We keep being asked by machine builders for a floor-standing six-axis robot arm that reaches further than the usual small ones. They'd build it into their own cells for arc welding, machine loading and light handling. It has to carry 6 kg, with the tool's centre of gravity up to 40 mm ahead of the mounting face and 40 mm off its centre, and reach 2,001 mm from the waist axis to the wrist centre. They want to poke the forearm 800 mm, measured from the tool face, through a round 200 mm opening with the roll axis turning, so no cables outside it there. The three big axes should do at least 150°/s and the wrist axes 380°/s, with ±150° at the waist. It should come back to a taught point within ±0.1 mm when it approaches from the same side.

It bolts to their existing risers with four M16 on a 320 mm square, and the tool face is ISO 9409-1-40-4-M6. Keep it under 300 kg for their lifting gear. The control cabinet is a separate job: it gives us 220 V servo outputs and 24 V, 3.8 kW in all. We also need a 4 mm air line up to the elbow. The arm must hold its load when power drops, still know its position after two weeks switched off, and stop mechanically if a big axis runs away. ISO 10218-1 applies. Expect grinding dust and weld spatter.

We'd make about 400 a year at a middle price: cost matters, but so does staying accurate. We're a normal machinery maker, with machining, sheet metal, paint and assembly in house, and foundries, forges, moulders, extruders, gear shops and platers nearby. Buy in whatever is sensible.

---

## Six kilos, two metres out

The worst static case is the arm stretched out level. With estimated link masses and centres of gravity, the shoulder carries (46×0.31 + 21×0.80 + 14×1.42 + 3×1.89 + 6×1.99) × 9.81 ≈ 670 N m. The terms are upper arm, elbow, forearm, tilt housing and payload. The payload is only 117 N m of that, so mass beyond the elbow matters most.

The elbow carries (21×0.07 + 14×0.69 + 3×1.16 + 6×1.26) × 9.81 ≈ 220 N m. The bend axis sees the tool at √(140² + 40²) = 146 mm: 8.6 N m, or about 10 N m with the tilt housing.

## Where the length and the motors go

The shoulder stands 155 mm ahead of the waist axis. The upper arm is 730 mm. The forearm runs 1,108 mm along a line 130 mm above the elbow, so it spans √(1,108² + 130²) = 1,116 mm. Reach is 155 + 730 + 1,116 = 2,001 mm.

| Choice | Alternative at the brief's limits | Why it loses |
|---|---|---|
| Short upper arm, long forearm | Two equal links of 923 mm | The elbow moves out 193 mm: 21 × 9.81 × 0.193 = 40 N m more at the shoulder, before the longer arm is counted |
| Cables up through the waist | Cables looped round the drum | At 190 mm radius, 300° of travel must pay out 1.0 m of loose harness |
| Wrist motors in the fork | Motors at the elbow, with nested shafts | Saves only 1.3 kg × 9.81 × 0.87 m = 11 N m at the elbow, and adds two long nested shafts with their bearings |
| One crossed roller bearing at the roll axis | Two ball bearings 60 mm apart | 770 N m would put 12.8 kN on each, in a longer nose |
| Iron upper arm | The same arm in aluminium | About 2.3 times the flex, and its slope at the elbow is carried out along the forearm |

## Six drives

All motors are bought servos with 24 V spring-applied brakes and multi-turn absolute encoders. The three main axes use cycloidal reducers and the wrist uses strain-wave units.

| Axis | Static need, N m | Motor and total ratio | Rated / peak, N m | Brake at joint, N m | Top speed |
|---|---|---|---|---|---|
| Waist | none | 1.5 kW, 119:1 | 540 / 1,600 | 1,430 | 172°/s |
| Shoulder | 670 | 2 kW, 121:1 | 780 / 1,960 | 1,450 | 172°/s |
| Elbow | 220 | 1 kW, 126:1 | 330 / 990 | 504 | 201°/s |
| Roll | 10 | 200 W, 65:1 | 31 / 90 | 84 | 430°/s |
| Bend | 10 | 100 W, 50:1 | 12 / 36 | 16 | 447°/s |
| Twist | 2.4 | 100 W, 50:1 | 7 / 23 | 16 | 573°/s |

Brake torque is motor brake times ratio, without losses. The shoulder motor turns at 172/6 × 121 = 3,470 rpm at top speed. That is just inside its 3,500 limit but above its rated 2,500, so full speed is for short moves.

The waist motor stands off-centre so that the reducer's bore stays free. A 24-tooth pinion drives a 78-tooth gear, module 2, ahead of a 36.75:1 hollow reducer. The mesh has 0.18 mm of play. At full reach that is 0.18/78/36.75 × 2,001 = 0.13 mm, so taught points need a one-sided approach.

## A slim forearm

The roll reducer has no output bearing. A preloaded 80 × 120 × 16 crossed roller carries the forearm instead. It can take about 2,000 N m at rest, against an estimated 770 N m at the elbow's peak torque. A retainer with sixteen M4 screws clamps its outer ring across a 0.5 mm draw gap.

The forearm tube is 102 mm outside and 88 mm inside at its thinnest. Even with the whole 770 N m there, stress is 770,000 / 46,500 mm³ = 17 MPa, so strength does not set the wall.

The wrist motors are 104 mm long without shafts and lie across the fork. Belts under the two side covers drive bend and twist. The twist drive then turns the corner through mitre gears in a closed grease room. Bending therefore also turns the twist motor, and the controller must correct for it.

## Cables through joints that twist

The waist harness is held by a saddle on the bottom plate and a clamp on the turret, with 491 mm of free harness between them. Turning 172° twists it 172/0.491 = 350° per metre, in cable made for 360. An acetal liner keeps it off the steel tube. The roll axis has the same free length and 346° per metre.

Two 35 mm conduits cross the shoulder and elbow outside the castings. From the elbow forward, everything runs inside.

## When an axis runs away

A dog on the turret meets one 22 mm steel pin in a polyurethane sleeve, which leaves ±172° of travel. The pin is meant to bend: an estimated 36 kN over 16 mm absorbs about 570 J. It has an M10 thread for pulling it out. Shoulder and elbow have polyurethane pads on cast lugs, for an estimated 500 J and 150 J.

## Castings for 400 arms a year

At this volume, sand patterns suit the hollow links. Castings get 1° of draft, 3 mm of machining stock and rounded pocket floors. Pilots centre the links and diamond pins clock them.

| Pieces | Material | Process |
|---|---|---|
| Base, turret, upper arm | Ductile iron | Sand cast with cores, milled |
| Elbow housing, forearm tube, wrist fork, tilt housing | Aluminium A356 | Sand cast, heat treated, machined |
| Cable hood, connector box, elbow motor cover, wrist covers | Aluminium A356 | Sand cast, machined |
| Nose, elbow flange, pulleys | Aluminium 6061-T6 | Turned; pulleys grooved |
| Forearm hub, trunnion, cross shaft, tool flange, bearing retainer | Steel C45 | Turned; bearing journals ground |
| Waist pinion and gear | 42CrMo4 | Hobbed, teeth induction hardened, bores and journal ground |
| Stop pin | 42CrMo4 | Turned, hardened and tempered, ground |
| Cable tube | Steel S235 | Turned; seal track plunge-ground |
| Tube liner, cable sleeve | Acetal | Turned |
| Connector plate, bottom plate, motor plates and bracket | Steel S235 | Laser cut; bracket bent |
| Hood lid, elbow rear cover, conduit plate | Aluminium 5052 | Laser cut; conduit plate also machined |
| Clamp spacer | Aluminium 6061-T6 | Sawn, drilled |
| Gaskets | NBR | Laser cut |
| Battery board | FR4 | Etched, soldered |

Motors, reducers, bearings, belts, mitre gears, seals, connectors and screws are bought.

## Building it and opening it again

1. Fit the waist reducer under the turret, then screw the base on from below. Add the cable tube, lip seal and liner.
2. Fit the waist and shoulder drives, the hood and the upper arm.
3. Build the elbow on the bench and hang it on the arm. Add the forearm, then the wrist and its side covers.
4. Draw the harness in from the elbow down and close the split inserts round it. Fit the bottom plate and covers.

The wrist cables unplug inside the elbow. Three lithium cells behind the connector plate keep the turn counts, and the plate draws off 150 mm with its lines connected. Wrist belts are tensioned by sliding the motor plates under the side covers.

## Check against the brief

| Target | Verdict |
|---|---|
| 6 kg with the tool offsets | Static load met; shoulder tightest, 670 of 780 N m; working cycle to be tested, with the wrist motors hot in their closed fork |
| 2,001 mm reach | Met, 2,001 mm |
| 800 mm through a 200 mm opening, no outside cables | Met; 177 mm across the turning wrist |
| 150°/s and 380°/s | Met for short moves; slowest are 172 and 430°/s |
| Waist ±150° | Met, ±172° |
| ±0.1 mm repeatability | To be tested |
| M16 on 320 mm square; ISO tool face | Met; reducer screws cut the tool recess wall into six lands |
| Under 300 kg | Met, 255 kg |
| 220 V, 24 V, 3.8 kW | Voltages met; power open, as motor ratings add up to 4.9 kW: the axes' combined draw must be worked out, capped at 3.8 kW by the controller, and tested |
| 4 mm air line to the elbow | Met |
| Holds its load without power | Met by brake ratings |
| Position kept for two weeks | To be tested |
| Mechanical stops | Fitted on all three main axes; energy to be tested |
| ISO 10218-1 | To be tested; it also asks that the arm can be moved without drive power, and a brake release for that isn't in the model yet |
| Dust and spatter | To be tested; the base has four open 5 mm drains, and the harness stands bare above the turret, where the liner's 44 mm mouth is open too. Harness and mouth need a cover, not yet drawn |
| 400 a year | Processes chosen for it; capacity to be tested |
| Middle price | Not costed |

Open points, to be settled before release:

- The waist harness has only 3% of its twist allowance left. Unless the cable's maker confirms its life at 350° per metre, the travel must come down; the brief's ±150° gives 305.
- The lower conduit bows out about 400 mm to the side of the waist axis with the upper arm leaning 28° back, and further where its ends come closer together, so cells need room there; the machine builders must be asked whether they have it.
- The shoulder's rear pad can give an estimated 21 mm before the arm meets the cable hood, still to be tested. If 500 J takes more, the pad or the hood must change.
- With the shoulder far forward, the joint ranges let the wrist reach the base and floor; the controller must prevent it, so this limit has to go into the cabinet's specification.
- Reducer interfaces must be checked against the suppliers' drawings before patterns are cut.

design.py (build123d, millimetres) builds the pieces and their assembly, and ends with product, the parts list, where each made piece names the folder of its shop programs. Its other words: bodies: what moves as one, the first standing still; joins: how the copies of a body hold; joints: a tree, each at 0 in the pose drawn; stops: copies that meet at the end of a range; couples: gears, screws, belts and cables; cables: drawn only; order: each copy with the way it comes from, and how far; show: about six seconds of the product at work; stands: false if it is held, hung or bolted down; mounted: what a wall, door or bench holds; yearly: how many are made in a year; spec: the ratings, loads, sizes and flows of such a product; drives: what moves each axis; tools: tool points with their payload; tolerances: datums, sizes and fits that matter, by piece. Part 1 of 5:

FILE: design.py
"""Six-axis long-reach industrial arm: 6 kg payload, 2001 mm reach, 255 kg.

Each piece is drawn in the frame of its link. A cast piece is its casting less the cuts that machine it.
"""
import functools
import math
from collections import namedtuple

from build123d import *


# ---------------------------------------------------------------- axes
J2_X, J2_Z = 155, 520           # shoulder, from the waist axis and the floor
ARM = 730                       # shoulder to elbow
OFFSET, FOREARM = 130, 1108     # elbow to the forearm's line, and along it to the wrist centre
FLANGE = 100                    # wrist centre to the tool face
LEAN = 28
SHOULDER = Pos(J2_X, 0, J2_Z)
UPPER = SHOULDER * Rot(0, -LEAN, 0)
ELBOW = UPPER * Pos(0, 0, ARM)
FORE = ELBOW * Pos(0, 0, OFFSET)
WRIST = FORE * Pos(FOREARM, 0, 0)
J2, J3, J4 = (J2_X, J2_Z), (0, ARM), (0, OFFSET)
J1_RANGE, J2_RANGE, J3_RANGE = (-172, 172), (-100, 166), (-92, 83)     # shoulder from upright, elbow from square; both count forward and down


def circle(pcd, count, first=0, centre=(0, 0)):
    """Spots on a pitch circle."""
    return [polar(pcd / 2, first + 360 * k / count, centre) for k in range(count)]


def polar(radius, angle, centre=(0, 0)):
    return (centre[0] + radius * math.cos(math.radians(angle)), centre[1] + radius * math.sin(math.radians(angle)))


def corners(a, b, centre=(0, 0)):
    """The four spots at plus and minus a and b."""
    return [(centre[0] + i * a, centre[1] + j * b) for i, j in ((-1, -1), (1, -1), (1, 1), (-1, 1))]


def rectangle(a0, b0, a1, b1):
    return [(a0, b0), (a1, b0), (a1, b1), (a0, b1)]


# ---------------------------------------------------------------- shop standards
STOCK, DRAFT, LEAD_IN = 3, 1, 0.5   # machining stock, draft in degrees, chamfer at seats
POCKET_R = 2.5                      # at the floors of cast pockets
EDGE_BREAK = 0.4                    # the links' square cut edges are broken by so much before painting, and are drawn sharp
SEAL_LEAD = (30, 2)                 # angle and length of the lead-in of a bore that an O-ring slides into
NIP = 0.014                         # interference of a ball bearing on its shaft (k5); its outer ring slides in an H6 bore
FLOAT = 0.3                         # end play of a steadying bearing in its housing: the reducer beside it sets the shaft's place
SEAT_DEPTH, SEAT_WIDTH = 0.75, 1.35  # an O-ring's seat, in cords
PLAY, WIDE_PLAY = 0.015, 0.02       # a pilot's clearance a side, off the shaft: to 100 across, and over
GASKET_T, GASKET_GAP = 1.5, 1.2     # a cover's screws squeeze its gasket by a fifth
SQUEEZE = 0.7                       # what a cable clamp takes off its split insert
BIG_DOWEL, DOWEL, SMALL_DOWEL = (10, 20), (6, 14), (3, 8)     # a diamond pin clocks each link, half in each piece
PIN_GRIP = {10: 0.02, 6: 0.016, 3: 0.01}                      # its shank is ground to p6, and pressed into a reamed hole
# At an axis's zero a key enters two notches (a stepped key at the tool flange), or a pin two reamed holes. The pin's tip is relieved to a diamond, with
# its lands square to the radius, so that it reads the angle only and passes the 0.17 by which the holes' radii may differ
MARK_W, ZERO_PIN, ZERO_POSITION = 5, 8, 0.08
Keyway = namedtuple("Keyway", "shaft hub")                     # depths by the key's width, DIN 6885
KEYWAYS = {3: Keyway(1.8, 1.4), 5: Keyway(3, 2.3), 6: Keyway(3.5, 2.8)}
Thread = namedtuple("Thread", "pitch clear head sink key")   # ISO 262, ISO 273, ISO 4762
METRIC = {3: Thread(0.5, 3.4, 5.5, 6.5, 2.5), 4: Thread(0.7, 4.5, 7, 7.5, 3), 5: Thread(0.8, 5.5, 8.5, 10, 4), 6: Thread(1, 6.6, 10, 11, 5),
          8: Thread(1.25, 9, 13, 14, 6), 10: Thread(1.5, 11, 16, 18, 8), 12: Thread(1.75, 13.5, 18, 20, 10)}

# ---------------------------------------------------------------- servo motors, by catalogue
Motor = namedtuple("Motor", "frame pilot pilot_h pcd screw flange shaft shaft_l key stator brake encoder rotor")
J1_MOTOR = Motor(130, 110, 5, 145, 8, 12, 22, 55, 6, 104, 42, 28, 74)
J2_MOTOR = J1_MOTOR._replace(stator=110)
J3_MOTOR = Motor(80, 70, 3, 90, 6, 8, 19, 35, 6, 92, 36, 22, 44)
J4_MOTOR = Motor(60, 50, 3, 70, 5, 7, 14, 30, 5, 58, 32, 20, 30)
WRIST_MOTOR = Motor(40, 30, 2.5, 46, 4, 5, 8, 25, 3, 60, 26, 18, 20)
MOTOR_RING, ELBOW_MOTOR_RING = (J1_MOTOR.pilot, 2), (J3_MOTOR.pilot, 1.5)     # O-rings, bore and cord
DRAW_DEPTH, DRAW_SINK = 14, 6.5     # the M6 in the end of the three large motors' shafts, and the sink for its screw's head
SOCKET_H = 9                        # how far a motor's mated plugs stand out

# ---------------------------------------------------------------- base and connector box
DRUM_R, DRUM_H, DRUM_WALL = 175, 170, 15
FOOT, FOOT_H, FOOT_GAP, FOOT_R = 193, 27, 35, 30
BUTTRESS = [(FOOT_GAP + 6, FOOT_H - 1), (146, FOOT_H - 1), (126, 36, 40), (101, 70, 90), (90, 143, 3), (FOOT_GAP + 9, 143, 3)]
PAD_AT, PAD_W, PAD_H, PAD_HOLES = 51, 26, 49, (13, 38)     # transport pads at the foot of the buttresses
ANCHORS, ANCHOR_D = corners(160, 160), 18                  # M16 anchors
FOOT_PINS = [(-176, 120), (176, -120)]
SHELF = (96, 112)                                          # the web that carries the waist reducer
BOX_FRONT, BOX_REAR, BOX_Y, BOX_Z = -216, -302, 105, (10, 143)
BOX_WALL, PLATE_T = 5, 4
BOX_WINDOW = rectangle(-60, 22, 60, 66)
BOX_SCREWS = corners(88, 31, (0, 76))
PLATE_SCREWS = corners(96, 58, (0, 76.5)) + [(11, 134.5), (11, 18.5)]
CONNECTORS, CONNECTOR_HOLES = [(-22, 76), (44, 76)], [(16, 51.5), (16, 41.5)]     # panel housings of size 16B and 10B
AIR_INLET, EARTH, LUG_T, LUG_L = (-72, 63), (84, 44), 1, 17
BOX_BOND, BOND_BOSS = (88, 76), 4                          # the earth screw of box and base, and the height of a lug's cast boss
GROMMET_X, HARNESS_Z = (-158, -170), 44                    # where the harness enters the base
BOTTOM_D, BOTTOM_T, BOTTOM_Z = 346, 2, 7                   # the plate that closes the base lies in a rebate, its screws clear of the floor
BOTTOM_SCREWS, DRAINS, DRAIN_D = circle(336, 8, 22.5), circle(280, 4, 45), 5
RISE_R, SADDLE, SADDLE_T = 80, (37, 39), 16                # the bend into the waist, and the saddle that holds the harness at its foot
SADDLE_SCREWS = [(-26, 0), (26, 0)]
HARNESS = {"waist power": (11.5, (6.5, -12)), "waist encoder": (5, (13, -4.5)), "shoulder power": (11.5, (-6.5, -12)), "shoulder encoder": (5, (-13, -4.5)),
           "bond": (3, (-14, 7.5))}                        # each way's diameter and spot in the bundle; the thick ones lie outside in that bend
ARM_BUNDLE = (0, 5)                                        # where the lines that go on to the elbow lie in it
ARM_WAYS = (*zip((5, 3, 4, 5, 5.5, 5, 5.5, 5, 5.5), circle(19, 9, 283)), (10, (0, 0)))    # the same in the conduit
ALL_WAYS = (*HARNESS.values(), *((d, (ARM_BUNDLE[0] + a, ARM_BUNDLE[1] + b)) for d, (a, b) in ARM_WAYS))
WRIST_WAYS = (*zip((5.5, 5, 5.5, 5), circle(15, 4, 45)), (3, (0, 0)))              # and in the forearm
BOARD_AT, BOARD_SIZE, BOARD_T, STANDOFF = (0, 95), (140, 62), 1.6, 10
BOARD_SCREWS, BOARD_PLUG = corners(65, 26), (-52, 0)
CELL_X, CELL_ROWS, CELL_PEGS = 1, (-19, 0, 19), ((2.75, 6), (49.23, -6))    # three AA holders

# ---------------------------------------------------------------- waist, size 100C cycloidal reducer
J1_OUT, J1_UNDER, J1_SEAT, J1_TOP = 113, 91, 165, 186      # output face, under the web, case flange, reducer's top
J1_OUT_D, J1_CASE_D, J1_FLANGE_D, J1_FLANGE_T = 176, 199, 250, 25
J1_OUT_SCREWS, J1_CASE_SCREWS = circle(140, 9, 270), circle(233, 12, 15)
J1_DOWEL, J1_PORT, J1_INLET_Z = polar(70, 170), (0, 72), 103     # new grease enters low, through the base, and pushes the old out at the top
# The backlash comes off each gear. Of the mesh's 0.18 the centres may take 0.1 and the hardening 0.05; it is 0.2 minutes of arc at the waist.
MODULE, PINION_TEETH, GEAR_TEETH, BACKLASH = 2, 24, 78, 0.09
GEAR_Z, GEAR_SCREWS, GEAR_PILOT = (201, 219), circle(100, 6), 70
J1_MOTOR_AT, J1_MOTOR_Z = (0, MODULE * (PINION_TEETH + GEAR_TEETH) / 2), 252
GEAR_ROOF, GEAR_BEARING, TUBE_SEAL = 226, (80, 100, 10), (55, 72, 8)
TUBE_BORE, TUBE_TOP, TUBE_FOOT, TUBE_SCREWS = 48, 260, (80, 6), circle(70, 3, 30)
TUBE_LEAD = (15, 7.5)                                      # angle and length of the cone that opens the seal's lip, ISO 6194
LINER_BORE, LINER_T, LINER_SCREWS = 44, 7, circle(70, 3, 90)
GRIP_Z, GRIP_BLOCK, GRIP_BORE, GRIP_SCREWS, GRIP_SINK = 495, (86, 33, 30), 48.3, [(-33, 0), (33, 0)], 13     # the harness clamp on the axis, DIN 3015 group 6
TUBE_RING, OUTPUT_RING = (TUBE_SEAL[0], 2), (80, 2)
BOND_AT = (-72, -38)                                       # the turret's earth screw
J1_PLUG, J1_PLUG_Z = (-70, 12), 249
# The waist's stop is one tough pin, renewed after a crash: the dog bends it 16 mm at 36 kN, which takes the 570 J of a runaway at full reach.
STOP_D, STOP_GRIP, STOP_DEPTH, STOP_AT, STOP_Z = 22, 0.04, 45, (-194, 0), 142
BUFFER_D, BUFFER_H, PULL_THREAD = 32, 64, (10, 15)       # its sleeve, and the thread that draws it out

# ---------------------------------------------------------------- turret and cable hood
DISC_R, DISC_Z = 176, (172, 213)
TURRET_PARTING, WALL_JOINT = 200, -88                      # the mould parts at this height; the two cores of the wall meet at this y
WALL_FOOT = DISC_Z[1] - 5                                  # wall and buttress are rooted in the disc
WALL_Y, RING_R, RING_Y, FRONT = (-105, -60), 116, -58, 186
WALL = [(-177, WALL_FOOT), (160, WALL_FOOT), (FRONT, 234, 8), (FRONT, 392, 70), (232, 446), (J2_X, J2_Z), (70, 590), (-62, 530, 150), (-123, 378, 12), (-168, 360, 20),
        (-200, 326, 20), (-200, 233, 10)]
ARCH_POCKET = [(-97, 402, 5), (30, 468, 5), (42, 556, 5), (-52, 518, 130)]
FRONT_POCKETS = [([(147, 238), (176, 226), (176, 348), (147, 348)], 20), ([(147, 362), (176, 362), (176, 402), (147, 396)], 37)]     # outline, depth
BUTTRESS_FRONT = [(-100, WALL_FOOT), (76, WALL_FOOT), (75, 240, 10), (44, 287, 60), (11, 368, 60), (9, 424, 10), (-100, 424)]
FRONT_SLOT = [(-36, 292), (24, 292), (-3, 366), (-3, 408), (-36, 408)]
WEB_POCKETS = [[(-100, 384), (60, 384), (52, 418), (-36, 418)], [(-30, 350), (86, 336), (86, 228), (128, 228), (128, 384), (-30, 370)]]
WINDOW = [(-150, 254), (66, 254), (66, 296), (-36, 310), (-70, 334), (-150, 334)]
EYES, EYE_THREAD = [((-146, -88), 376), ((209, 64), 237)], (10, 17)
DOG, DOG_TOP, DOG_NOSE = rectangle(160, -9, 204, 9), 226, 185     # it meets the stop 0.6 degrees past the range
DOG_SWELL, DOG_SWELL_X = [(0, 214), (36, 214), (36, 228, 20), (10, 268), (0, 268)], 172     # it blends the dog into the front
HOOD_Y = (-107, -117, -192)                                # seat, flange, mouth
HOOD_FLANGE = [(-180, 216), (134, 216), (156, 237), (156, 281), (123, 314), (42, 329), (-6, 336), (-48, 372), (-118, 372), (-128, 357), (-166, 356),
               (-198, 322), (-198, 234)]
# The box's top falls away behind, clear of the arm when that lies back on a squeezed stop pad.
HOOD_BOX = [(-162, 222), (-48, 222), (-34, 235), (-34, 324), (-60, 346), (-144, 332), (-180, 323), (-192, 304), (-192, 254)]
HOOD_STEP = ([(-46, 218), (86, 218), (86, 304), (-46, 334)], [(-38, 223), (70, 221), (70, 262), (-38, 287)])   # at its root and at its front
HOOD_DUCT = ([(-32, 225), (79, 225), (79, 296), (-32, 323)], [(-31, 230), (63, 228), (63, 258), (-31, 281)])   # the room inside it
HOOD_SCREWS = [(116, 295), (116, 227), (-26, 339), (-168, 288), (-110, 243)]
LID_SCREWS, LID_T = [(-45, 320), (-50, 235), (-178, 257), (-172, 317)], 3
CONDUIT_D, CONDUIT_AT, CONDUIT_Z, SPARE_PORT, SPARE_X = 35, (43, -163), 298, (-160, 248), 88
SOCKET_TILT, SOCKET_LEAN = 30, 13                          # outward and forward: the conduit's socket stands square on the step's slope

# ---------------------------------------------------------------- shoulder, size 80E cycloidal reducer
J2_OUT, J2_SEAT, J2_BACK, J2_MOTOR_Y, J2_MOTOR_TURN = -144, -107, -62, -34, -17
J2_OUT_D, J2_CASE_D, J2_FLANGE_D, J2_FLANGE_T = 160, 190, 222, 15
J2_CASE_SCREWS, J2_PLUG = circle(204, 16, 11.25, J2), polar(78, 253, J2)
EAR = ([(-10, 110), (94, 56, 30), (110, 0, 100), (96, -54), (0, -60)], [(8, 122), (124, 69, 12), (117, 8, 100), (96, -44), (0, -60)])   # guards the motor
EAR_Y = (-103, -24)
J2_INPUT, PORT_RING = (20, 84), (12, 2)                    # input gear, radius and reach; the O-ring at a grease port
CLUSTERS, J2_DOWEL, J2_ZERO = (35, 155, 275), polar(58, 95), (19, 122)
EAR_HOLE = (J2_X + 110, J2_Z + 61)
J2_OUT_SCREWS = [polar(r, a + turn) for a in CLUSTERS for r, turn in ((66, -16), (66, 0), (66, 16), (48, -11), (48, 11))]

# ---------------------------------------------------------------- upper arm: x across, z along it
ARM_BOSS, ARM_HEAD, ARM_WALL = 96, 77, 10
ARM_FRONT = [(67, 98), (42, 165), (29, 235), (25, 320), (25, 410), (30, 495), (41, 565), (60, 640)]
ARM_REAR = [(-88, 665), (-102, 585), (-108, 490), (-110, 390), (-110, 280), (-109, 170), (-106, 85)]
ARM_PARTING, ARM_CREASE, ARM_ROOF, ARM_BEVEL, ARM_SEAM = -130, -178, -215, 15, 1.5
ARM_SIDE = [(-185, -110), (-185, 25, 60), (-206, 163), (ARM_ROOF - 1, 172), (ARM_ROOF - 1, 550), (ARM_CREASE + 1, 552), (-138, 655, 60), (-138, 820),
            (-97, 820), (-97, 655), (-88, 640), (-88, 560, 60), (-120, 420, 200), (-120, 135), (ARM_PARTING, 118), (ARM_PARTING, -110)]
ARM_FLOOR = [(-170, -110), (-170, 88, 40), (-150, 158, 60), (-150, 500, 60), (-140, 560), (-140, 820)]
ARM_CHANNEL = [(-140, 152), (-140, 500), (-130, 560), (-130, 576), (-60, 580), (-60, 148)]
ARM_RIBS = ((291, 25), (400, 20), (520, 5))                # height and half width; the first two carry the stop lugs
ARM_POCKET_Y, ARM_HEAD_Y, ARM_HEAD_RECESS, ARM_PLUG = -160, -126, 108, (-45, -39)
ARM_STOP, ARM_PAD = rectangle(8, 260, 37, 302), rectangle(17, 392, 29, 424)     # on the front edge
ARM_PAD_HOLES = [(-127, 400), (-127, 416)]
CLAMPS = [(-15, 184), (-42, 480)]                          # inside each mouth of the tunnel, where the two conduits end
CLAMP_H, CLAMP_T, CLAMP_AXIS, CLAMP_SCREWS = 46, 22, 24, [(-24, 0), (24, 0)]
BALL_D, BALL_W, BALL_AXIS, BALL_LEAN = 46, 20, 26, (-23, -9)
ARM_BONDS, ARM_BOND_HOLE = [(-80, 342), (-6, 342)], (-43, 342)

# ---------------------------------------------------------------- hard stops of shoulder and elbow
# Pads on cast lugs of the arm take a runaway at full reach, 500 J at the shoulder and 150 J at the elbow, in half their thickness.
Pad = namedtuple("Pad", "length width thick plate screw holes y")
J2_PAD, J3_PAD = Pad(50, 40, 35, 5, 6, ((-13, 0), (13, 0)), -83), Pad(25, 50, 20, 4, 5, ((0, -14), (0, 14)), -41)
OVERRUN = 0.5                                              # degrees past the range at which a pad touches
J2_STRUCK = [((-184, 343), 137), ((FRONT, 238), 0)]        # on the turret's wall, behind and in front: spot, and the way that it faces
J3_STRUCK = [(136, 161), (150, 4)]                         # on the elbow's two lugs: radius and angle

# ---------------------------------------------------------------- elbow, size 42N cycloidal reducer
J3_OUT, J3_SEAT, J3_BACK, J3_MOTOR_Y = -108, -72, -43, -25
J3_OUT_D, J3_CASE_D, J3_FLANGE_D, J3_FLANGE_T = 118, 133, 159, 18
J3_OUT_SCREWS, J3_CASE_SCREWS = circle(96, 12), circle(147, 16, 11.25)
J3_INPUT, J3_INLET = (16, 58), (-48, -20)                  # input gear; grease goes in here, and the old comes out at the arm's head
J3_FACE_R = 62                                             # the motor's face also seats the grease plug and the earth lugs
ELBOW_BONDS = [((-48, 22), 180), ((8, 48), -90)]           # earth screws, and how their lugs are turned
J3_DOWEL, SIDE_DOWEL, J3_ZERO = polar(48, 15), polar(107, 15), polar(93, 255)
ELBOW_R, ELBOW_Y, ELBOW_FRONT, ELBOW_TOP, ELBOW_BEVEL = 115, (-67, 58), 182, 208, 12
SIDE_T, SIDE_PILOT, SIDE_SCREWS = 12, 170, circle(214, 12)
REAR_FROM, REAR_TILT, REAR_L, REAR_T = (-117, 59), 28, 136, 4      # the slanted rear face
ELBOW_OUTLINE = [(-84, -4), (124, -8, 6), (ELBOW_FRONT - 5, 86, 30), (ELBOW_FRONT - 5, ELBOW_TOP, 8), (-38, ELBOW_TOP, 26), (-56, 180), (-120, 60, 4)]
BREAST = ([(60, -40), (99, -56), (150, 37), (100, 37)], [(50, -30), (70, -40), (112, 16), (90, 37)])     # the flat from the barrel to the nose, at the parting and far side
CHIN = [(112, 36, 152), (150, 52, 116), (ELBOW_FRONT - 1, 57, 84)]     # under the nose: x, half width, depth below the forearm's line
REAR_SCREWS, REAR_OPENING, AIR_OUTLET = corners(47, 56, (-4, REAR_L / 2)), rectangle(-42, 24, 34, REAR_L - 10), (-24, 115)
ELBOW_PIP, ELBOW_TAB = polar(126, 40), rectangle(166, ELBOW_TOP - 4, 176, ELBOW_TOP + 5)     # on the near side, and on top by the nose
INLET_AT, INLET_SIZE, INLET_T = (130, 150), 74, 8
INLET_SCREWS = corners(29, 29, INLET_AT)
ELBOW_OPENING = [(-39, -44), (46, -44), (46, 46), (116, 46), (142, 64), (142, 112), (-10, 112), (-10, 46), (-62, 46), (-62, -21)]    # under the motor cover
COVER_OUTLINE = [(-33, -80, 50), (33, -80, 50), (80, -33, 50), (80, -2), (120, -2), (166, 84), (166, 178), (-45, 178), (-84, 100), (-84, 8), (-80, -33, 50)]
COVER_CUP = [(-39, -45), (45, -45), (45, 45), (-62, 45), (-62, -22)]     # over the elbow motor; its cut corner leaves the gasket a land all round
COVER_BLISTER, COVER_T, COVER_TOP = rectangle(52, 20, 120, 138), 5, 134   # over the roll motor's bracket
COVER_FLANGE = COVER_T + 2                                 # as cast; the screws' seats are spot-faced into it
COVER_SCREWS = [(0, -64), (64, -24), (108, 6), (156, 106), (150, 166), (28, 168), (-38, 168), (-72, 72), (-75, 18), (-54, -49)]
# Two clips hang from a rib of the roof on the roll axis: the rear one carries the inline plugs, and the front one takes the twist
CLIP_X, CLIP_D, CLIP_W, CLIP_T, CLIP_REACH, CLIP_ACCESS, CLIP_RIB = (50, 82), 30, 15, 1, 26, 16, 10
CLIP_SCREWS = [(x, OFFSET + CLIP_REACH) for x in CLIP_X]

# ---------------------------------------------------------------- forearm roll, size 25 strain-wave reducer
NOSE_R, NOSE_END, NOSE_SEAT = 77, 232, 198
COLLAR_BACK = 168                                          # the elbow's collar is full to here, round the threads of the nose's screws
NOSE_SCREWS, NOSE_DOWEL, NIPPLE_AT = circle(138, 4, 45) + circle(138, 2, 90), polar(66, 112.5), 292.5
J4_BACK_D, J4_FLANGE_D, J4_FLANGE_T, J4_OUT_D, J4_OUT, J4_SHAFT = 90, 110, 18, 80, 218, (38, 29)
J4_CASE_SCREWS, J4_OUT_SCREWS = circle(102, 12), circle(62, 8, 22.5)
# One crossed roller carries the forearm: 2000 N m at rest, against 770 N m at the elbow's peak torque.
J4_BEARING, J4_BEARING_X, J4_SHOULDERS = (80, 120, 16), 214, (91, 111)
RETAINER_END, DRAW_GAP = 240, 0.5                          # the gap lets the screws clamp each ring: the faces may take 0.13 of it, and a narrow ring 0.15
RETAINER_BORE, RETAINER_RELIEF = 93, 1                     # an inner lip, clear of hub and bearing seal, keeps the retainer from dishing
RETAINER_SCREWS = [polar(64.5, way * (13.5 + 22.2 * k)) for way in (1, -1) for k in range(8)]     # wider apart at the zero notch, so that it fits one way only
HUB_R, HUB_WEB, HUB_FACE = 71, 232, 252
SLEEVE, SLEEVE_SCREWS, SLEEVE_END = (27, 22), circle(38, 3, 90), 120
BELT_PITCH, PITCH_LINE = 3, 0.38                           # HTD 3M
J4_TEETH, J4_BELT_X, J4_MOTOR_AT, J4_MOTOR_X = (40, 52), 128, (16, 79), 112
BRACKET_T, BRACKET_SCREWS = 5, corners(11, 46, (80, J4_MOTOR_AT[1]))
BRACKET_WASHER = (5.3, 10, 1)                              # ISO 7089 M5, across the slots

# ---------------------------------------------------------------- forearm tube
TUBE_END, TUBE_FLANGES, TUBE_WALL, RIB_W = 585, (20, 16), 7, 28
TUBE_SKIN = [(59, 272), (57, 355), (54, 440), (51, 569)]
TUBE_PILOTS = (90, 84)
HUB_SCREWS = [polar(64.5, a + b) for a in (45, 135, 225, 315) for b in (-14, 14)]
NECK_R, NECK_T, NECK_BORE = 68, 22, 70
NECK_SCREWS = [polar(60, a + b) for a in (45, 135, 225, 315) for b in (-14, 14)]
TUBE_DOWELS, NECK_SEAT, WASHER_T = (polar(62, 180), polar(58, 180)), 571, 1.6

# ---------------------------------------------------------------- wrist: x from the wrist centre
NECK_X = TUBE_END - FOREARM
FORK_L, FORK_R, FORK_Y, FORK_GAP, FORK_ROOT, FORK_WALL = 368, 53, 64, 42, -133, 7
FORK_WEB, FORK_WEB_T = [(FORK_ROOT - 1, -50), (-40, 0, 15), (FORK_ROOT - 1, 50)], 7     # the pointed web inside each cheek
WRIST_SCREWS = [(-FORK_L * k / 4, z) for k in range(5) for z in (-46.5, 46.5)]
CAP_R, CAP_H, CAP_FLAT = 52, 17, 31
WRIST_TEETH, WRIST_BELT_Y, PULLEY_W = 30, 67, 9.5
J5_MOTOR_X, J6_MOTOR_X, WRIST_MOTOR_Y = -192, -289.5, 51   # belts of 474 and 669
FORK_BOND, FORK_BOND_Y = (-356, -10), 48.5                 # the fork's earth screw
SLIDE_SCREWS, SLIDE_T = corners(31, 20), 4
SLIDE_WASHER = (4.3, 9, 0.8)                               # ISO 7089 M4, across the slots
J5_OUT, J5_SEAT, J5_OUT_D, J5_CASE_D, J5_FLANGE_D = 31, 52, 38, 63, 79    # size 17 strain-wave reducer
J5_OUT_SCREWS, J5_CASE_SCREWS = circle(27, 6), circle(71, 8, 22.5)
J5_DOWEL, J6_DOWEL, J5_ZERO, WRIST_MARK = polar(14.5, 90), polar(14.5, 270), (59, 0), 4
TILT_R, TILT_Y, TILT_NOSE, TILT_BORE = 41, 40, 43, 37
CHEEK_BEARING, CHEEK_BEARING_Y, TRUNNION_SCREWS, TRUNNION_END = (55, 72, 9), -46, circle(46, 4, 45), -58
SHAFT_BEARING, SHAFT_SEAL, SHAFT_D, SHAFT_KEY = (8, 19, 6), (8, 16, 5), 8, (3, 8)
TRUNNION_RING, TWIST_RING, MITRE_PLUGS = (TILT_BORE, 1), (56, 1), ("+Z", "-Z")       # the mitre gears run in a closed room of grease
MITRE_MODULE, MITRE_TEETH, MITRE_BACK = 1.5, 20, 28
J6_SEAT, J6_OUT, J6_OUT_D, J6_CASE_D, J6_FLANGE_D = 72, 87, 36, 56, 73    # size 14 strain-wave reducer
J6_CASE_SCREWS, J6_OUT_SCREWS = circle(65, 8, 22.5), circle(23, 6)
TOOL_D, TOOL_PILOT, TOOL_HOLES, TOOL_PIN = 50, 25, circle(40, 4, 45), (0, 20)     # ISO 9409-1-40-4-M6


# ================================================================ features
Side = namedtuple("Side", "origin a b out")   # a face: spots on it are (a, b), and out points away from the metal
Cut = namedtuple("Cut", "kind side spots d depth more")
SUB = Mode.SUBTRACT
_cuts = []


def side(way, level):
    """The face that looks along way ("-Y") at that coordinate; its spots are the other two coordinates, in order."""
    axes = [Vector(1, 0, 0), Vector(0, 1, 0), Vector(0, 0, 1)]
    normal = axes.pop("XYZ".index(way[1]))
    return Side(normal * level, *axes, normal * (1 if way[0] == "+" else -1))


def raised(face, up):
    return face._replace(origin=face.origin + face.out * up)


def spot(face, at, up=0):
    return face.origin + face.a * at[0] + face.b * at[1] + face.out * up


def seat(face, at=(0, 0), up=0):
    """The place of a part that stands on the face with its z outward."""
    return Location(Plane(spot(face, at, up), x_dir=face.a, z_dir=face.out))


def seats(face, spots, up=0):
    return [seat(face, at, up) for at in spots]


def figure(face, outline, radius=0, grow=0):
    """A polygon on the face, grown all round; a corner's third number is its own radius."""
    points = [Vector(p[0], p[1]) for p in outline]
    hand = math.copysign(1, sum(p.cross(q).Z for p, q in zip(points, points[1:] + points[:1])))
    runs = []
    for k, p in enumerate(points):
        u, v = (p - points[k - 1]).normalized(), (points[(k + 1) % len(points)] - p).normalized()
        turn = math.atan2(u.cross(v).Z, u.dot(v))
        p += Vector(u.Y + v.Y, -u.X - v.X) * (hand * grow / (1 + u.dot(v)))
        r = outline[k][2] if len(outline[k]) > 2 else radius
        if r:
            r = max(r + grow * math.copysign(1, turn * hand), 0.5) if len(outline[k]) > 2 else r
            leg = r * math.tan(abs(turn) / 2)
            runs.append([p - u * leg, p + (v - u).normalized() * (r / math.cos(turn / 2) - r), p + v * leg])
        else:
            runs.append([p])
    runs = [[spot(face, (p.X, p.Y)) for p in run] for run in runs]
    edges = []
    for run, after in zip(runs, runs[1:] + runs[:1]):
        edges += [Edge.make_three_point_arc(*run)] if len(run) == 3 else []
        edges.append(Edge.make_line(run[-1], after[0]))
    return Face(Wire(edges))


def prism(face, outline, height, radius=0, grow=0, mode=Mode.ADD):
    """The outline, extruded outward (inward for a negative height)."""
    extrude(figure(face, outline, radius, grow), height, dir=face.out, mode=mode)


def drafted(face, outline, levels, radius=0, grow=0, mode=Mode.ADD):
    """The outline, lofted through levels (height, inset)."""
    add(Solid.make_loft([figure(raised(face, h), outline, radius, grow - inset).outer_wire() for h, inset in levels], ruled=True), mode=mode)


def pilot_r(d):
    return d / 2 - (PLAY if d <= 100 else WIDE_PLAY)


def taper(height):
    """What a wall of that height loses by its draft."""
    return abs(height) * math.tan(math.radians(DRAFT))


def round_body(axis, profile, centre=(0, 0), mode=Mode.ADD):
    """A profile (radius, level) revolved about a line along axis."""
    end = side("+" + axis, 0)
    revolve(figure(Side(spot(end, centre), end.a, end.out, end.b), profile), Axis(spot(end, centre), end.out), mode=mode)


def rod(axis, d, start, end, centre=(0, 0), mode=Mode.ADD):
    round_body(axis, rectangle(0, start, d / 2, end), centre, mode)


def led_in(profile, size=LEAD_IN):
    """The profile with its square outside corners chamfered."""
    points = [Vector(*p) for p in profile]
    hand = math.copysign(1, sum(p.cross(q).Z for p, q in zip(points, points[1:] + points[:1])))
    out = []
    for k, p in enumerate(points):
        u, v = p - points[k - 1], points[(k + 1) % len(points)] - p
        square = p.X > 0 and abs(u.dot(v)) < 1e-6 and u.cross(v).Z * hand > 0 and min(u.length, v.length) > 2.5 * size
        out += [p - u.normalized() * size, p + v.normalized() * size] if square else [p]
    return [(p.X, p.Y) for p in out]


def creases(part, hollow=False):
    """The sharp inside corners of a body, or those that a hollow of this shape leaves."""
    meeting = {}
    for face in part.faces():
        for edge in face.edges():
            meeting.setdefault(edge, []).append((face.normal_at(edge @ 0.5), edge % 0.5))
    pairs = {edge: sides for edge, sides in meeting.items() if len(sides) == 2}
    return [edge for edge, ((n, along), (m, _)) in pairs.items() if n.dot(m) < 0.94 and (n.cross(m).dot(along) > 0) == hollow]


def cast_pocket(face, outline, depth, radius=0):
    """A cored pocket with draft, and a fillet round its floor."""
    tool = Solid.make_loft([figure(raised(face, -h), outline, radius, -2 * taper(h)).outer_wire() for h in (0, depth)], ruled=True)
    add(tool.fillet(POCKET_R, tool.faces().sort_by(Axis((0, 0, 0), face.out))[0].edges()), mode=SUB)


def gasket(face, outline, radius, opening, screws, m):
    """Rubber sheet on the face, with an eye round each screw."""
    prism(face, outline, GASKET_T, radius)
    prism(face, opening, GASKET_T, 6, mode=SUB)
    add([place * Solid.make_cylinder(m + 2, GASKET_T) for place in seats(face, screws)])
    add([place * Solid.make_cylinder(METRIC[m].clear / 2, GASKET_T) for place in seats(face, screws)], mode=SUB)


def piece(build):
    """Builds a piece once, and keeps the list of its machined features as .cuts."""
    @functools.cache
    @functools.wraps(build)
    def made():
        _cuts.clear()
        part = build()
        made.cuts = list(_cuts)
        return part
    return made


def sink(kind, face, spots, d, depth, section, **more):
    """Takes a round tool's section (radius, height) away at each spot."""
    tool = Solid.revolve(figure(side("-Y", 0), section), 360, Axis.Z)
    add([place * tool for place in seats(face, spots)], mode=SUB)
    _cuts.append(Cut(kind, face, list(spots), d, depth, more))


def point(d):
    """The length of a 140 degree drill's point."""
    return d / 2 / math.tan(math.radians(70))


def drill(face, spots, d, depth, above=0):
    sink("drill", face, spots, d, depth, [(0, above), (d / 2, above), (d / 2, -depth), (0, -depth - point(d))], above=above)


def ream(face, spots, d, depth, above=0):
    sink("ream", face, spots, d, depth, [(0, above), (d / 2, above), (d / 2, -depth), (d / 2 - 0.1, -depth), (d / 2 - 0.1, -depth - 1),
                                         (0, -depth - 1 - point(d - 0.2))], above=above)


def tap(face, spots, m, depth, pitch=None, through=False):
    """Threads stand at their major diameter. The tap runs two pitches out of a through hole; the drill goes further than the tap."""
    pitch = pitch or METRIC[m].pitch
    core, tapped, drilled = m - pitch, depth + 2 * pitch * through, depth + (3 + through) * pitch
    sink("tap", face, spots, m, depth, [(0, 0), (m / 2, 0), (m / 2, -tapped), (core / 2, -tapped), (core / 2, -drilled), (0, -drilled - point(core))],
         pitch=pitch, tapped=tapped, drilled=drilled, above=0)


def spot_face(face, spots, d, above):
    """A flat seat for a head, sunk from above."""
    sink("spot", face, spots, d, 0, rectangle(0, 0, d / 2, above), above=above)


def bore(face, d, depth, centre=(0, 0), above=0, island=0, fit=False, lead=(45, LEAD_IN), seal=False):
    """A round pocket, or a ring round an island; a fit is finished and has a lead-in (angle, length), and a seal's seat keeps its whole wall."""
    rim = [(d / 2 + (lead[1] + above) * math.tan(math.radians(lead[0])), above), (d / 2, -lead[1])] if fit else [(d / 2, above)]
    sink("bore", face, [centre], d, depth, [(island / 2, above), *rim, (d / 2, -depth), (island / 2, -depth)], above=above, island=island, fit=fit, lead=lead,
         seal=seal)


def dowel_hole(face, spot_at, dowel):
    ream(face, [spot_at], dowel[0], dowel[1] / 2 + 0.5)


def back_face(face, spots, depth, reach, d=50, width=4):
    """Seats for washers behind a round flange, depth under the face: a disc cutter comes in from the rim, to reach beyond each spot."""
    centres = [polar(math.hypot(*at) - reach + d / 2, math.degrees(math.atan2(at[1], at[0]))) for at in spots]
    sink("back", face, centres, d, depth + width, rectangle(0, -depth - width, d / 2, -depth), width=width, above=0)


def mouth(face, d, centre=(0, 0)):
    """The lead-in of a seat that is bored from the other side."""
    sink("mouth", face, [centre], d, 0, [(0, 0), (d / 2 + LEAD_IN, 0), (d / 2 - LEAD_IN, -2 * LEAD_IN), (0, -2 * LEAD_IN)], above=0)


def ring_seat(face, ring, centre=(0, 0), width=SEAT_WIDTH):
    """The counterbore of an O-ring (bore, cord) that seals between two faces; gives its floor. With no pilot inside the ring, it is one cord wide."""
    bore(face, ring[0] + 2 * width * ring[1], SEAT_DEPTH * ring[1], centre, seal=True)
    return raised(face, -SEAT_DEPTH * ring[1])


def spigot(face, d, height, across):
    """A pilot with its lead-in, and the flat round it."""
    sink("spigot", face, [(0, 0)], across, 0, [(d / 2 - LEAD_IN, height), (across / 2, height), (across / 2, 0), (d / 2, 0), (d / 2, height - LEAD_IN)],
         above=height, island=d)


def mill_flat(face, path, cutter, above=STOCK + 1):
    """A flat at the face: all that a cutter sweeps whose centre stays inside the convex path, or runs along a line of two spots."""
    if len(path) == 2:
        run = Vector(*path[1]) - Vector(*path[0])
        across = Vector(-run.Y, run.X).normalized() * 0.01
        outline = [tuple(Vector(*p) + across * s)[:2] for p, s in zip((*path, *path[::-1]), (-1, -1, 1, 1))]
    prism(face, outline if len(path) == 2 else path, above, cutter / 2, cutter / 2, SUB)
    _cuts.append(Cut("flat", face, list(path), cutter, 0, dict(above=above)))


def notch(face, radius, height, width=MARK_W, deep=2):
    """A zero mark in a round rim, on the face's first axis."""
    mill_flat(face, [(radius + width, 0), (radius - deep + width / 2, 0)], width, height)


def keyway(d, key, low, high):
    """The keyway of a hub along z, toward +x."""
    prism(side("+Z", low), rectangle(0, -key / 2, d / 2 + KEYWAYS[key].hub, key / 2), high - low, mode=SUB)


def key_top(d, key):
    return d / 2 - KEYWAYS[key].shaft + key


def key_at(d, key, middle):
    """The place of a key in a shaft along z, toward +x."""
    return Pos(key_top(d, key) - key, 0, middle)


@functools.cache
def make_key(key, length):
    with BuildPart() as bar:
        prism(side("+X", 0), corners(key / 2 - PLAY, length / 2 - PLAY), key, key / 2 - 2 * PLAY)
    return bar.part


def turn(axis, profile):
    """A turned piece, with lead-ins at its corners."""
    round_body(axis, led_in(profile))
    _cuts.append(Cut("turn", axis, led_in(profile), 0, 0, {}))


def threads(make):
    """The tapped holes of a piece, as the product lists them."""
    make()
    return [{"male": False, "d": c.d, "pitch": c.more["pitch"], "from": tuple(spot(c.side, at)), "to": tuple(spot(c.side, at, -c.depth))}
            for c in make.cuts if c.kind == "tap" for at in c.spots]


# ================================================================ base
FLOOR, J1_INLET = side("-Z", 0), side("+Y", DRUM_R)


@functools.cache
def base_body():
    ground, rise = side("+Z", -STOCK), DRUM_H + 2 * STOCK
    leaning = Side(Vector(0, FOOT - 4, 0), Vector(1, 0, 0), Vector(0, -taper(1), 1).normalized(), Vector(0, -1, 0))
    web = Side(Vector(), Vector(1, 1, 0).normalized(), Vector(0, 0, 1), Vector(-1, 1, 0).normalized())
    with BuildPart() as body:
        revolve(figure(side("-Y", 0), [(0, -STOCK), (DRUM_R + taper(rise), -STOCK), (DRUM_R, DRUM_H + STOCK), (0, DRUM_H + STOCK)]), Axis.Z, 90)
        prism(leaning, BUTTRESS, 72)
        fillet([edge for edge in creases(body.part) if edge.center().Z > FOOT_H], 4)
        drafted(ground, [(FOOT_GAP, FOOT_GAP), (FOOT, FOOT_GAP, 4), (FOOT, FOOT, FOOT_R), (FOOT_GAP, FOOT, 4)], [(0, 0), (FOOT_H, 0.7), (FOOT_H + STOCK, 3.5)])
        add(Solid.make_loft([Wire.make_polygon([spot(web, (r, z), w * s) for r, s in ((168, -1), (out, -1), (out, 1), (168, 1))])
                             for z, out, w in ((20, 196, 6.5), (105, 179, 4.5))], ruled=True))
        for pad in (rectangle(PAD_AT - PAD_W / 2, 160, PAD_AT + PAD_W / 2, FOOT + 4), rectangle(160, PAD_AT - PAD_W / 2, FOOT + 4, PAD_AT + PAD_W / 2)):
            drafted(ground, pad, [(0, 0), (PAD_H + STOCK, taper(PAD_H + STOCK))], 3)
        mirror(about=Plane.XZ)
        mirror(about=Plane.YZ)
        drafted(ground, rectangle(BOX_FRONT - STOCK - 2.6, -BOX_Y - 2, -100, BOX_Y + 2), [(0, 0), (BOX_Z[1] + STOCK, 2.6)], 5)
    return body.part


@functools.cache
def base_room():
    """What the cores leave: a room under the web and one above it, and the way to the connector box.."""
    inside = DRUM_R - DRUM_WALL
    with BuildPart() as room:
        round_body("Z", [(0, -8), (inside + 2, -8), (inside, SHELF[0], 10), (104, SHELF[0], 6), (94, J1_UNDER - STOCK, 6), (24, J1_UNDER - STOCK),
                         (24, J1_OUT + STOCK), (J1_OUT_D / 2 - STOCK, J1_OUT + STOCK), (J1_OUT_D / 2 - STOCK, J1_OUT + 8), (99, J1_OUT + 8, 4),
                         (106, SHELF[1], 6),
                         (inside, SHELF[1], 10), (inside, DRUM_H + 8), (0, DRUM_H + 8)])
        rod("Y", 22, 80, inside + 4, (0, J1_INLET_Z), SUB)
        prism(side("-X", -140), BOX_WINDOW, 90, 12)
        with BuildPart(mode=Mode.PRIVATE) as recess:
            prism(side("-X", -150), rectangle(-77, 20, 77, 128), 80, 12)
            prism(side("-X", -150), rectangle(-24, STOP_Z - STOP_DEPTH - 10, 24, 150), 80, 12, mode=SUB)     # holds the stop pin
            rod("Z", 2 * DRUM_R + 4, 0, DRUM_H, mode=SUB)
        add(recess.part)
    return room.part


@functools.cache
def base_casting():
    return base_body() - base_room()


@piece
def make_base():
    with BuildPart() as base:
        add(base_casting())
        mill_flat(FLOOR, rectangle(-250, -180, 245, 180), 80)
        under = side("-Z", J1_UNDER)
        bore(under, 200, 0, above=STOCK + 1)
        drill(under, J1_OUT_SCREWS, METRIC[12].clear, J1_OUT - J1_UNDER + 4)
        bore(under, TUBE_SEAL[0] - 1, J1_OUT - J1_UNDER + 4)
        mouth(ring_seat(under, TUBE_RING), TUBE_SEAL[0])
        tap(under, TUBE_SCREWS, 4, 8)
        bore(FLOOR, BOTTOM_D + 1, BOTTOM_Z, island=2 * (DRUM_R - DRUM_WALL) - 16)
        tap(raised(FLOOR, -BOTTOM_Z), BOTTOM_SCREWS, 4, 10)
        drill(FLOOR, ANCHORS, ANCHOR_D, FOOT_H + 1)
        ream(FLOOR, FOOT_PINS, 12, 16)
        bore(side("+Z", DRUM_H), 2 * DRUM_R + 12, 0, above=STOCK + 1, island=2 * (DRUM_R - DRUM_WALL) - 10)
        bore(side("+Z", J1_OUT + 5), 216, 0, above=STOCK + 1, island=J1_OUT_D - 10)
        bore(side("+Z", J1_OUT + 5), J1_OUT_D, 5, fit=True)
        bore(ring_seat(side("+Z", J1_OUT), OUTPUT_RING, width=1), TUBE_SEAL[0], J1_OUT - J1_UNDER - 2, fit=True)
        spot_face(side("+Z", FOOT_H - 2), ANCHORS, 40, 12)
        dowel_hole(side("+Z", J1_OUT), J1_DOWEL, BIG_DOWEL)
        drill(ring_seat(side("+Z", J1_OUT), PORT_RING, J1_PORT, 1), [J1_PORT], 7, J1_OUT - J1_INLET_Z)
        spot_face(J1_INLET, [(0, J1_INLET_Z)], 18, 3)
        drill(J1_INLET, [(0, J1_INLET_Z)], 9, DRUM_R - J1_PORT[1] + 2)
        tap(J1_INLET, [(0, J1_INLET_Z)], 10, 10, 1)
        mill_flat(side("+Y", DRUM_R - 2), [(0, DRUM_H + MARK_W), (0, DRUM_H - 15)], MARK_W)
        bore(side("+Z", STOP_Z), BUFFER_D + 2, 0, STOP_AT, 3)
        bore(side("+Z", STOP_Z), STOP_D, STOP_DEPTH, STOP_AT, fit=True)
        rear = side("-X", BOX_FRONT)
        mill_flat(rear, rectangle(-145, 15, 145, 120), 63, 7)
        tap(rear, BOX_SCREWS, 6, 12)
        tap(rear, [BOX_BOND], 6, 15)
        for way, level in (("-Y", -FOOT - 1), ("+Y", FOOT + 1)):
            for x in (-PAD_AT, PAD_AT):
                mill_flat(side(way, level), rectangle(x - 6, -2, x + 6, PAD_H), 20)
            tap(side(way, level), [(x, z) for x in (-PAD_AT, PAD_AT) for z in PAD_HOLES], 8, 14)
    return base.part


BOTTOM_FACE = side("-Z", BOTTOM_Z - BOTTOM_T)
SADDLE_SPOTS = [(x, -RISE_R) for x, _ in SADDLE_SCREWS]


@piece
def make_bottom_plate():
    with BuildPart() as plate:
        rod("Z", BOTTOM_D, BOTTOM_Z - BOTTOM_T, BOTTOM_Z)
        with Locations(*seats(BOTTOM_FACE, BOTTOM_SCREWS + SADDLE_SPOTS)):
            Hole(METRIC[4].clear / 2)
        with Locations(*seats(BOTTOM_FACE, DRAINS)):
            Hole(DRAIN_D / 2)
    return plate.part


BOX_OUTLINE = rectangle(-BOX_Y, BOX_Z[0], BOX_Y, BOX_Z[1])
BOX_FLOOR = BOX_FRONT - 6
BOARD_SPOTS = [(BOARD_AT[0] + a, BOARD_AT[1] + b) for a, b in BOARD_SCREWS]


@functools.cache
def box_body():
    length = BOX_FRONT - BOX_REAR + 2 * STOCK
    with BuildPart() as body:
        drafted(side("+X", BOX_REAR - STOCK), BOX_OUTLINE, [(0, 0), (length, taper(length))], 6)
    return body.part


@functools.cache
def box_room():
    with BuildPart() as room:
        prism(side("-X", BOX_FLOOR - 2), BOX_OUTLINE, 100, 6, -BOX_WALL - 1)
        for at in PLATE_SCREWS[:4]:
            prism(side("-X", BOX_FLOOR), corners(8, 8, (at[0] + math.copysign(1.5, at[0]), at[1] + math.copysign(1.5, at[1] - 76))), 110, 6, mode=SUB)
        for at in PLATE_SCREWS[4:]:
            prism(side("-X", BOX_REAR + 24), corners(7, 7, at), 40, 5, mode=SUB)
        fillet(room.faces().sort_by(Axis.X)[-1].edges(), POCKET_R)
        prism(side("-X", BOX_FLOOR), corners(12, 9, (BOX_BOND[0] + 3, BOX_BOND[1])), 3 + BOND_BOSS, 4, mode=SUB)
        prism(side("+X", BOX_FLOOR - 6), BOX_WINDOW, 20, 12)
    return room.part


@functools.cache
def box_casting():
    return box_body() - box_room()


@piece
def make_connector_box():
    with BuildPart() as box:
        add(box_casting())
        front, rear = side("+X", BOX_FRONT), side("-X", BOX_REAR)
        for face in (front, rear):
            mill_flat(face, rectangle(-145, 30, 145, 123), 63)
        drill(front, BOX_SCREWS, METRIC[6].clear, 9)
        drill(front, [BOX_BOND], METRIC[6].clear, 9 + BOND_BOSS)
        spot_face(side("-X", BOX_FLOOR - BOND_BOSS - 1), [BOX_BOND], 20, 3)
        tap(front, BOARD_SPOTS, 3, 8, through=True)
        spot_face(side("-X", BOX_FLOOR), BOX_SCREWS, 14, 3)
        tap(rear, PLATE_SCREWS, 5, 13)
    return box.part


CONNECTOR_SCREWS = [at for centre, holes in zip(CONNECTORS, CONNECTOR_HOLES) for at in corners(*holes, centre)]
PLATE_BACK = BOX_REAR - GASKET_GAP
PLATE_FACE = side("-X", PLATE_BACK - PLATE_T)


def connector_cut(holes):
    """Half the panel cut-out of a housing with these screw holes."""
    return holes[0] + 1.5, holes[1] - 11.5


@piece
def make_plate_gasket():
    with BuildPart() as sheet:
        gasket(side("-X", BOX_REAR), BOX_OUTLINE, 6, rectangle(6 - BOX_Y, BOX_Z[0] + 6, BOX_Y - 6, BOX_Z[1] - 6), PLATE_SCREWS, 5)
    return sheet.part

@functools.cache
def connector_plate_blank():
    with BuildPart() as plate:
        prism(PLATE_FACE, BOX_OUTLINE, -PLATE_T, 6)
        for centre, holes in zip(CONNECTORS, CONNECTOR_HOLES):
            prism(PLATE_FACE, corners(*connector_cut(holes), centre), -PLATE_T, 3, mode=SUB)
        with Locations(*seats(PLATE_FACE, PLATE_SCREWS)):
            Hole(METRIC[5].clear / 2)
    return plate.part


@piece
def make_connector_plate():
    with BuildPart() as plate:
        add(connector_plate_blank())
        tap(PLATE_FACE, CONNECTOR_SCREWS, 4, PLATE_T, through=True)
        tap(PLATE_FACE, [EARTH], 6, PLATE_T, through=True)
        tap(PLATE_FACE, [AIR_INLET], 10, PLATE_T, 1, through=True)
    return plate.part


# ================================================================ turret
@functools.cache
def turret_disc():
    low = J1_SEAT - STOCK
    with BuildPart() as disc:
        round_body("Z", [(0, low), (131, low), (133, DISC_Z[0]), (DISC_R - 1, DISC_Z[0]), (DISC_R, TURRET_PARTING), (DISC_R - 0.3, DISC_Z[1], 4),
                         (0, DISC_Z[1])])
    return disc.part


GRIP_SEAT = side("+Y", -GRIP_BLOCK[1] - GRIP_BLOCK[2])     # a spacer of square bar stands between wall and clamp


def ear_outline(k):
    """The ear at its root (0) or rim (1)."""
    return [(J2_X + p[0], J2_Z + p[1], *p[2:]) for p in EAR[k]]


def from_joint(outline, low, high, radius=0, mode=Mode.ADD):
    """The outline from y = low to high, with draft both ways from the joint of the wall's cores."""
    inward = 1 if mode == Mode.ADD else -2
    drafted(side("+Y", 0), outline, [(y, inward * taper(y - WALL_JOINT)) for y in (low, WALL_JOINT, high)], radius, mode=mode)


@functools.cache
def turret_body():
    near, deck = side("-Y", WALL_Y[0]), side("+Z", DISC_Z[1] - 2)
    dome = [(118, DISC_Z[1] - 2), (118, DISC_Z[1] - 1), (107.5, DISC_Z[1] + 0.5, 8), (98, J1_PLUG_Z + 2, 8)]
    leaning = Side(Vector(134, 0, 0), Vector(taper(1), 1, 0), Vector(taper(1), 0, 1), Vector(1, 0, 0))
    with BuildPart() as turret:
        drafted(side("+Y", 0), WALL, [(WALL_Y[0], 3), (WALL_Y[0] + 3, 0.3), (WALL_JOINT, 0), (WALL_Y[1] - 3, 0.5), (WALL_Y[1], 3)])
        add(Solid.make_loft([figure(face, BUTTRESS_FRONT, 0, grow).outer_wire() for face, grow in ((leaning, 0), (side("+X", FRONT - 1), -0.8))], ruled=True))
        round_body("Z", rectangle(DISC_R - 1, WALL_FOOT - 1, 260, DISC_Z[1]), mode=SUB)     # what overhangs the disc passes over the stop pin
        round_body("Y", [(0, J2_SEAT - STOCK), (RING_R - 0.4, J2_SEAT - STOCK), (RING_R, WALL_JOINT), (RING_R - 0.6, RING_Y, 8), (96, J2_MOTOR_Y + STOCK),
                         (0, J2_MOTOR_Y + STOCK)], J2)
        add(Solid.make_loft([figure(side("+Y", y), ear_outline(k), 8, grow).outer_wire()
                             for y, k, grow in ((EAR_Y[0], 0, 0), (EAR_Y[1], 1, 0), (EAR_Y[1] + 4, 1, -3))], ruled=True))
        prism(side("+Y", J2_MOTOR_Y + STOCK), circle(2 * J2_MOTOR.frame - 60, 4, 45 + J2_MOTOR_TURN, J2), 20, 10, mode=SUB)
        from_joint(rectangle(J2_X + 6, J2_Z + 100, J2_X + 32, J2_Z + 133), J2_SEAT - 1, -66, 4)     # the lug of the zero pin
        drafted(near, HOOD_FLANGE, [(-1, 1), (2 + STOCK, 1.3)], 8)
        add(turret_disc())
        round_body("Z", [(0, DISC_Z[1] - 2), *dome, (0, J1_PLUG_Z + 2)])
        prism(side("-Y", 0), [*dome, *((-r, *rest) for r, *rest in dome[::-1])], 4 - WALL_Y[1])     # the dome runs straight into the wall
        drafted(deck, corners(69, 66, J1_MOTOR_AT), [(0, 0), (J1_MOTOR_Z + STOCK + 2 - DISC_Z[1], 0.8)], 24)
        drafted(side("+Z", J1_PLUG_Z), rectangle(-42, WALL_Y[1] - 44, 42, 42), [(0, -0.3), (J1_MOTOR_Z + STOCK - 0.5 - J1_PLUG_Z, 0)], 41)
        drafted(side("+Z", 0), DOG, [(DISC_Z[0] + 1, 4), (DOG_NOSE, 0.4), (TURRET_PARTING, 0), (DOG_TOP, 0.5)], 3)
        prism(side("+Z", 218), rectangle(170, EYES[1][0][1] - 17, EYES[1][0][0] + 17, EYES[1][0][1] + 17), EYES[1][1] + 2 - 218, 14)
        prism(side("+Y", EYES[1][0][1] - 15), [(FRONT - 4, EYES[1][1]), (FRONT + 10, EYES[1][1]), (FRONT - 4, EYES[1][1] + 16)], 14)
        round_body("Z", DOG_SWELL, (DOG_SWELL_X, 0))
        rod("Z", 30, 340, EYES[0][1] + 2, EYES[0][0])
        round_body("Z", [(136, DISC_Z[0] - 1), (165, DISC_Z[0] - 1), (162, 196, 6), (139, 196, 6)], mode=SUB)
    return turret.part


@functools.cache
def gear_room():
    """The cored seat of the waist reducer, and the centre gear's room."""
    with BuildPart() as room:
        round_body("Z", [(0, J1_SEAT - 4), (J1_CASE_D / 2 - STOCK, J1_SEAT - 4), (J1_CASE_D / 2 - STOCK - 0.5, J1_TOP - STOCK), (87, J1_TOP - STOCK),
                         (86, GEAR_ROOF, 4), (31.5, GEAR_ROOF), (31, J1_MOTOR_Z + 4), (0, J1_MOTOR_Z + 4)])
    return room.part


@functools.cache
def turret_casting():
    near, far = side("-Y", WALL_Y[0]), side("+Y", WALL_Y[1])
    with BuildPart() as turret:
        add(turret_body())
        cast_pocket(raised(near, 6), ARCH_POCKET, 32)
        for pocket, depth in FRONT_POCKETS:
            cast_pocket(raised(near, 1), pocket, depth, 5)
        cast_pocket(side("+X", FRONT + 1), FRONT_SLOT, 33, 7)
        for pocket in WEB_POCKETS:
            cast_pocket(raised(far, 0.5), pocket, 28, 3)
        from_joint(WINDOW, WALL_Y[0] - 6, WALL_Y[1] + 1, 12, SUB)
        # the cored seat of the shoulder reducer
        round_body("Y", [(0, J2_SEAT - 4), (J2_CASE_D / 2 - STOCK, J2_SEAT - 4), (J2_CASE_D / 2 - STOCK - 1, J2_BACK - STOCK), (86.2, J2_BACK - STOCK),
                         (86, J2_BACK + 4, 4), (J2_MOTOR.pilot / 2 - STOCK, J2_BACK + 4), (J2_MOTOR.pilot / 2 - STOCK - 0.5, J2_MOTOR_Y + 4),
                         (0, J2_MOTOR_Y + 4)], J2, SUB)
        add(gear_room(), mode=SUB)
    return turret.part


def motor_spots(motor, centre=(0, 0), turn_by=0):
    return circle(motor.pcd, 4, 45 + turn_by, centre)


@piece
def make_turret():
    with BuildPart() as turret:
        add(turret_casting())
        under = side("-Z", J1_SEAT)
        bore(under, 272, 0, above=STOCK + 1, island=J1_CASE_D - 12)
        bore(under, J1_CASE_D, J1_TOP + 0.5 - J1_SEAT, island=166, fit=True, lead=SEAL_LEAD)
        bore(side("-Z", GEAR_ROOF), GEAR_BEARING[1], GEAR_BEARING[2] + FLOAT, fit=True)
        bore(side("-Z", GEAR_ROOF + GEAR_BEARING[2] + FLOAT), GEAR_BEARING[1] - 8, 2)
        tap(under, J1_CASE_SCREWS, 10, 18)
        top = side("+Z", J1_MOTOR_Z)
        mill_flat(top, corners(62, 60, J1_MOTOR_AT), 20)
        bore(top, 86, 0, above=STOCK + 1)
        bore(ring_seat(top, MOTOR_RING, J1_MOTOR_AT), J1_MOTOR.pilot, J1_MOTOR.pilot_h + 1 - SEAT_DEPTH * MOTOR_RING[1], J1_MOTOR_AT, fit=True)
        bore(raised(top, -J1_MOTOR.pilot_h - 1), 62, 54, J1_MOTOR_AT)
        bore(raised(top, -J1_MOTOR.pilot_h - 55), 20, 6, J1_MOTOR_AT)
        bore(top, TUBE_SEAL[1], TUBE_SEAL[2], fit=True)
        tap(top, motor_spots(J1_MOTOR, J1_MOTOR_AT), 8, 15)
        spot_face(side("+Z", J1_PLUG_Z), [J1_PLUG], 18, 4)
        tap(side("+Z", J1_PLUG_Z), [J1_PLUG], 10, J1_PLUG_Z - GEAR_ROOF, 1, through=True)
        mill_flat(side("+Z", J1_PLUG_Z), [BOND_AT, (BOND_AT[0], BOND_AT[1] + LUG_L)], 16)
        tap(side("+Z", J1_PLUG_Z), [BOND_AT], 6, 8)
        for at, level in EYES:
            spot_face(side("+Z", level), [at], 26, 12)
            tap(side("+Z", level), [at], EYE_THREAD[0], EYE_THREAD[1] + 2, through=level < 300)
        near = side("-Y", J2_SEAT)
        bore(near, 2 * RING_R + 4, 0, J2, STOCK + 1, J2_CASE_D - 12)
        mill_flat(near, rectangle(-192, 224.5, 150, 364), 20)
        bore(near, J2_CASE_D, J2_BACK + 0.5 - J2_SEAT, J2, island=150, fit=True, lead=SEAL_LEAD)
        bore(side("-Y", J2_BACK + 4), J2_MOTOR.pilot, J2_MOTOR_Y - J2_BACK, J2, 1, fit=True)
        tap(near, J2_CASE_SCREWS, 8, 17)
        tap(near, HOOD_SCREWS, 5, 10)
        ream(near, [(J2_X + J2_ZERO[0], J2_Z + J2_ZERO[1])], ZERO_PIN, 43, 1)
        mill_flat(side("+Y", DISC_R - 3), [(0, DISC_Z[0] - MARK_W), (0, DISC_Z[0] + 15)], MARK_W)
        mill_flat(GRIP_SEAT, corners(GRIP_BLOCK[0] / 2 - 4, GRIP_BLOCK[2] / 2 - 4, (0, GRIP_Z)), 16, 16)
        tap(GRIP_SEAT, [(x, GRIP_Z) for x, _ in GRIP_SCREWS], 6, 9)
        drill(side("+Y", EAR_Y[1] + 4), [EAR_HOLE], 6, 24)
        far = side("+Y", J2_MOTOR_Y)
        mill_flat(far, circle(164, 4, 45 + J2_MOTOR_TURN, J2), 20)
        spot_face(far, [J2_PLUG], 18, STOCK + 1)
        mouth(ring_seat(far, MOTOR_RING, J2), J2_MOTOR.pilot, J2)
        tap(far, motor_spots(J2_MOTOR, J2, J2_MOTOR_TURN), 8, 15)
        tap(far, [J2_PLUG], 10, J2_MOTOR_Y - J2_BACK - 4, 1, through=True)
    return turret.part


HOOD_BACK, HOOD_MOUTH = side("+Y", HOOD_Y[0]), side("-Y", HOOD_Y[2])
SOCKET = Side(Vector(*CONDUIT_AT, CONDUIT_Z), *(v.rotate(Axis.X, SOCKET_TILT).rotate(Axis.Y, SOCKET_LEAN) for v in side("+Z", 0)[1:]))


def hood_step(outlines, root, front):
    return Solid.make_loft([figure(side("-Y", y), outline, 5).outer_wire() for y, outline in zip((root, front), outlines)], ruled=True)
